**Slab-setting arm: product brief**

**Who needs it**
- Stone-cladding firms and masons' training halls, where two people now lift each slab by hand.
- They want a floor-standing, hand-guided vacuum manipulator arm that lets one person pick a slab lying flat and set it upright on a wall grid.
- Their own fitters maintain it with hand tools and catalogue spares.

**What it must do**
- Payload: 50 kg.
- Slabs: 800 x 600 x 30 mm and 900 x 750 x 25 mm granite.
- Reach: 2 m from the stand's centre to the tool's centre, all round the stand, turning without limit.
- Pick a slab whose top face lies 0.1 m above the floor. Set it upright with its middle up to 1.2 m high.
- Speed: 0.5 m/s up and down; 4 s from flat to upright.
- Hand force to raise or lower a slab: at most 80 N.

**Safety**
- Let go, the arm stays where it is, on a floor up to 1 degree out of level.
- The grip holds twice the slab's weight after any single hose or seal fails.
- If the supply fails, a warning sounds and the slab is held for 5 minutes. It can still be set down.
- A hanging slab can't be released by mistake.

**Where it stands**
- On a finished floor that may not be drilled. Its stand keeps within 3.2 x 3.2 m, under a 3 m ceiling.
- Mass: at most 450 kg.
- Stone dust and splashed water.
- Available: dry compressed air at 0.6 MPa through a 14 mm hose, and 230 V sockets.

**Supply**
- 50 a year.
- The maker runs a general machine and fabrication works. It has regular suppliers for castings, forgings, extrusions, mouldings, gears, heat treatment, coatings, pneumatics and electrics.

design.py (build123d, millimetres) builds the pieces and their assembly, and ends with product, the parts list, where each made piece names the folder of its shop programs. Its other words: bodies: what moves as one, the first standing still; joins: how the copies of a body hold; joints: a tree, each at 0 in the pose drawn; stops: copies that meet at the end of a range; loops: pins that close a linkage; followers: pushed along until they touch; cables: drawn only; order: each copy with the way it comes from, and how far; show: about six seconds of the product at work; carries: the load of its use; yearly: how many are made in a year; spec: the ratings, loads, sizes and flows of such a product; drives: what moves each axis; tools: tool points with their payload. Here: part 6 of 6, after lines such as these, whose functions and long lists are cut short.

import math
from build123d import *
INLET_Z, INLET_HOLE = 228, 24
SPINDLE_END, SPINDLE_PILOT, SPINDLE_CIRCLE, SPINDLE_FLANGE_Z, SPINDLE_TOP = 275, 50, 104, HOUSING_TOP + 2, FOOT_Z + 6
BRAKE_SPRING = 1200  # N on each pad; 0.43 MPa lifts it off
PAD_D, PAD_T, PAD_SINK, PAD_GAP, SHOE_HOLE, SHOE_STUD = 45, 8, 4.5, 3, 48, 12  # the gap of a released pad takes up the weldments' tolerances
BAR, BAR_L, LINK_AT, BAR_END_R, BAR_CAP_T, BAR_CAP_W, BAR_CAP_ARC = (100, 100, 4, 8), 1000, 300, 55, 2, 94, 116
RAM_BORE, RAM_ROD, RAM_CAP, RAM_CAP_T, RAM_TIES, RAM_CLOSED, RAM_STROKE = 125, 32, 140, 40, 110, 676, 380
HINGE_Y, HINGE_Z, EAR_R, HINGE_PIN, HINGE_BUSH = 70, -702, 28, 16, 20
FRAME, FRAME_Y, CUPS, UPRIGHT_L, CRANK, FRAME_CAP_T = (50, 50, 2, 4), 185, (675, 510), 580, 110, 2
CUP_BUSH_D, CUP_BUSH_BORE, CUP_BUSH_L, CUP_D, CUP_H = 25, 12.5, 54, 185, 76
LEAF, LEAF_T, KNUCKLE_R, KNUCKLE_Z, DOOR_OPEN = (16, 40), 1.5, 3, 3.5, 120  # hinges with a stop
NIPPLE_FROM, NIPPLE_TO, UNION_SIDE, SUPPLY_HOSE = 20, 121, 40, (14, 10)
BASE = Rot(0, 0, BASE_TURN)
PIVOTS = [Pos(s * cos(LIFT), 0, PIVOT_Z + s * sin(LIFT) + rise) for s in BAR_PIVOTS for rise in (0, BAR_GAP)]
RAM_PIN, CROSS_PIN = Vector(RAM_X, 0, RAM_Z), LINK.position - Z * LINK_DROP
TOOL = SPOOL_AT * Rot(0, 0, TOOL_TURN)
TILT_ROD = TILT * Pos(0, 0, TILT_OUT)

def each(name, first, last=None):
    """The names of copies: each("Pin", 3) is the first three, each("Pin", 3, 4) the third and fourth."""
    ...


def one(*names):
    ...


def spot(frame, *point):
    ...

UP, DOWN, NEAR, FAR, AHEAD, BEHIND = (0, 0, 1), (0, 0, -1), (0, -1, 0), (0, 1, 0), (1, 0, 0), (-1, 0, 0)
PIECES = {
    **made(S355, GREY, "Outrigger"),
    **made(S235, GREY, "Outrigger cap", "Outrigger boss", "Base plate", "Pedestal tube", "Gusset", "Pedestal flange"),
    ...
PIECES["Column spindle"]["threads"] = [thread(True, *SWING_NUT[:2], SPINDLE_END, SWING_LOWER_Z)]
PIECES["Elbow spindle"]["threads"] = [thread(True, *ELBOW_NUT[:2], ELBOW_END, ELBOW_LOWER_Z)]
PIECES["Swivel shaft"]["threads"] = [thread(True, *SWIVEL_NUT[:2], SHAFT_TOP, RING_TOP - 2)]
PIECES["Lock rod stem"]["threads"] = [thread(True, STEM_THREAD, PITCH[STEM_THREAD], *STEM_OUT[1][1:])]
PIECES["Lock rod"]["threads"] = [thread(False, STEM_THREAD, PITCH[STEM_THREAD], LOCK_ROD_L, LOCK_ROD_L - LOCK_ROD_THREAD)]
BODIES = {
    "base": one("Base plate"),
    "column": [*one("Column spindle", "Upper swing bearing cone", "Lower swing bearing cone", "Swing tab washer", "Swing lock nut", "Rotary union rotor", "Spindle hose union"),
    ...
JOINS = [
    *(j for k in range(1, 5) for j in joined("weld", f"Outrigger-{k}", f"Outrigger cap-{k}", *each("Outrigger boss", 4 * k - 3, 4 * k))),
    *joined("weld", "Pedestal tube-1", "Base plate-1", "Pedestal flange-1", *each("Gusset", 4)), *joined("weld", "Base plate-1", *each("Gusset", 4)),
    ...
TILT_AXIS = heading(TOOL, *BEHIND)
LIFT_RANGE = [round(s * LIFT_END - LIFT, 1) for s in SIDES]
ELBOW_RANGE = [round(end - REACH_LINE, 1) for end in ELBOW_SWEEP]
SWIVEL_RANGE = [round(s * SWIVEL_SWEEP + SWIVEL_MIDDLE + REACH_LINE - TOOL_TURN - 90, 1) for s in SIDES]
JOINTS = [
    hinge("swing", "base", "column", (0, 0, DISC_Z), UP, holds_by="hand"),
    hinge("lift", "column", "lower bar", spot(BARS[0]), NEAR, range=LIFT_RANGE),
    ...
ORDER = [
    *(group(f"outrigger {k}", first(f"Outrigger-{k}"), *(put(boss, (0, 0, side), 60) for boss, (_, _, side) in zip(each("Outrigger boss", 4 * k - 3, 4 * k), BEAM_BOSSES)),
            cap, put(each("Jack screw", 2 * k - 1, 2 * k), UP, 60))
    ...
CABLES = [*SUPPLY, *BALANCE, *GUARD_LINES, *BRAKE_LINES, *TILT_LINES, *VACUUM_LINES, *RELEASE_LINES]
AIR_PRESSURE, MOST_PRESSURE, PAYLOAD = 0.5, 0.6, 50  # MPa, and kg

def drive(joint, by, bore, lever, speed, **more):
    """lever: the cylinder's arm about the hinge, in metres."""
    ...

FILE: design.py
product = {
    "name": "Air-balanced vacuum manipulator arm for stone slabs",
    "yearly": 50,
    "pieces": PIECES,
    "bodies": BODIES,
    "joins": JOINS,
    "joints": JOINTS,
    "loops": [{"between": ["upper bar", "head"], "at": spot(PIVOTS[5]), "axis": NEAR},
              {"between": ["upper bar", "link"], "at": spot(PIVOTS[3]), "axis": NEAR},
              {"between": ["lift rod", "link"], "at": list(CROSS_PIN), "axis": NEAR},
              {"between": ["tilt rod", "cup frame"], "at": spot(TILT_ROD), "axis": TILT_AXIS}],
    "stops": [*({"joint": "lift", "at": at, "between": ["Buffer-1", pad]} for at, pad in zip(LIFT_RANGE, each("Strike pad", 2))),
              *({"joint": "elbow", "at": at, "between": each("Elbow stop", 2)} for at in ELBOW_RANGE),
              *({"joint": "swivel", "at": at, "between": one("Swivel stop", "Swivel stop block")} for at in SWIVEL_RANGE),
              {"joint": "column brake", "at": 0, "between": one("Brake pad", "Brake disc")},
              {"joint": "elbow brake", "at": 0, "between": ["Brake pad-2", "Elbow disc-1"]},
              *({"joint": f"{name} door", "at": DOOR_OPEN, "between": [f"Door hinge leaf-{k}", f"Door hinge-{k}"]} for name, k in (("cabinet", 1), ("box", 3)))],
    "followers": [{"joint": "caliper", "between": one("Brake pad", "Brake disc"), "toward": 1}],
    # The levers are those of level bars and upright cups; toward the ends they shorten, and so does the load's arm
    # The lift's brake is the rod lock beside the cylinder
    "drives": [drive("lift", one("Lift cylinder barrel", "Lift piston rod"), RAM_BORE, LINK_AT / 1000, 29, brake=True),
               drive("tilt", one("Tilt cylinder barrel", "Tilt piston rod"), 63, CRANK / 1000, 23),
               *({"joint": joint, "by": [f"Brake cylinder-{k}", f"Brake piston-{k}"], "rated": BRAKE_SPRING, "peak": BRAKE_SPRING, "speed": 20} for k, joint in ((1, "column brake"), (2, "elbow brake")))],
    "tools": [{"on": "Frame cross tube-1", "at": spot(TOOL, 0, FRAME_Y + CUP_BUSH_L / 2 + CUP_H, HINGE_Z), "payload_kg": PAYLOAD}],
    "carries": [{"on": each("Vacuum cup holder", 4), "newtons": round(9.81 * PAYLOAD)}],
    "cables": CABLES,
    "order": ORDER,
    "show": [{"move": {"column brake": -PAD_GAP, "elbow brake": -PAD_GAP}, "seconds": 0.2},
             {"move": {"swing": -25, "elbow": -50, "swivel": -30, "tilt": 90}, "seconds": 1.5},
             {"move": {"lift": -42}, "seconds": 1.2},
             {"move": {"lift": 8, "tilt": 0}, "seconds": 1.6},
             {"move": {"swing": 0, "elbow": 0, "swivel": 0, "lift": 0}, "seconds": 1.5},
             {"move": {"column brake": 0, "elbow brake": 0}, "seconds": 0.2}],
    "spec": {"grams": 391000,
             "loads": [{"in": "Lift cylinder barrel-1", "bar": 10 * MOST_PRESSURE}],
             "flows": [{"of": "air", "bar": 10 * MOST_PRESSURE, "in": spot(BASE, NIPPLE_TO - 20, 0, INLET_Z), "out": [0, 0, SPINDLE_TOP + 5], "bore": 7}]},
}
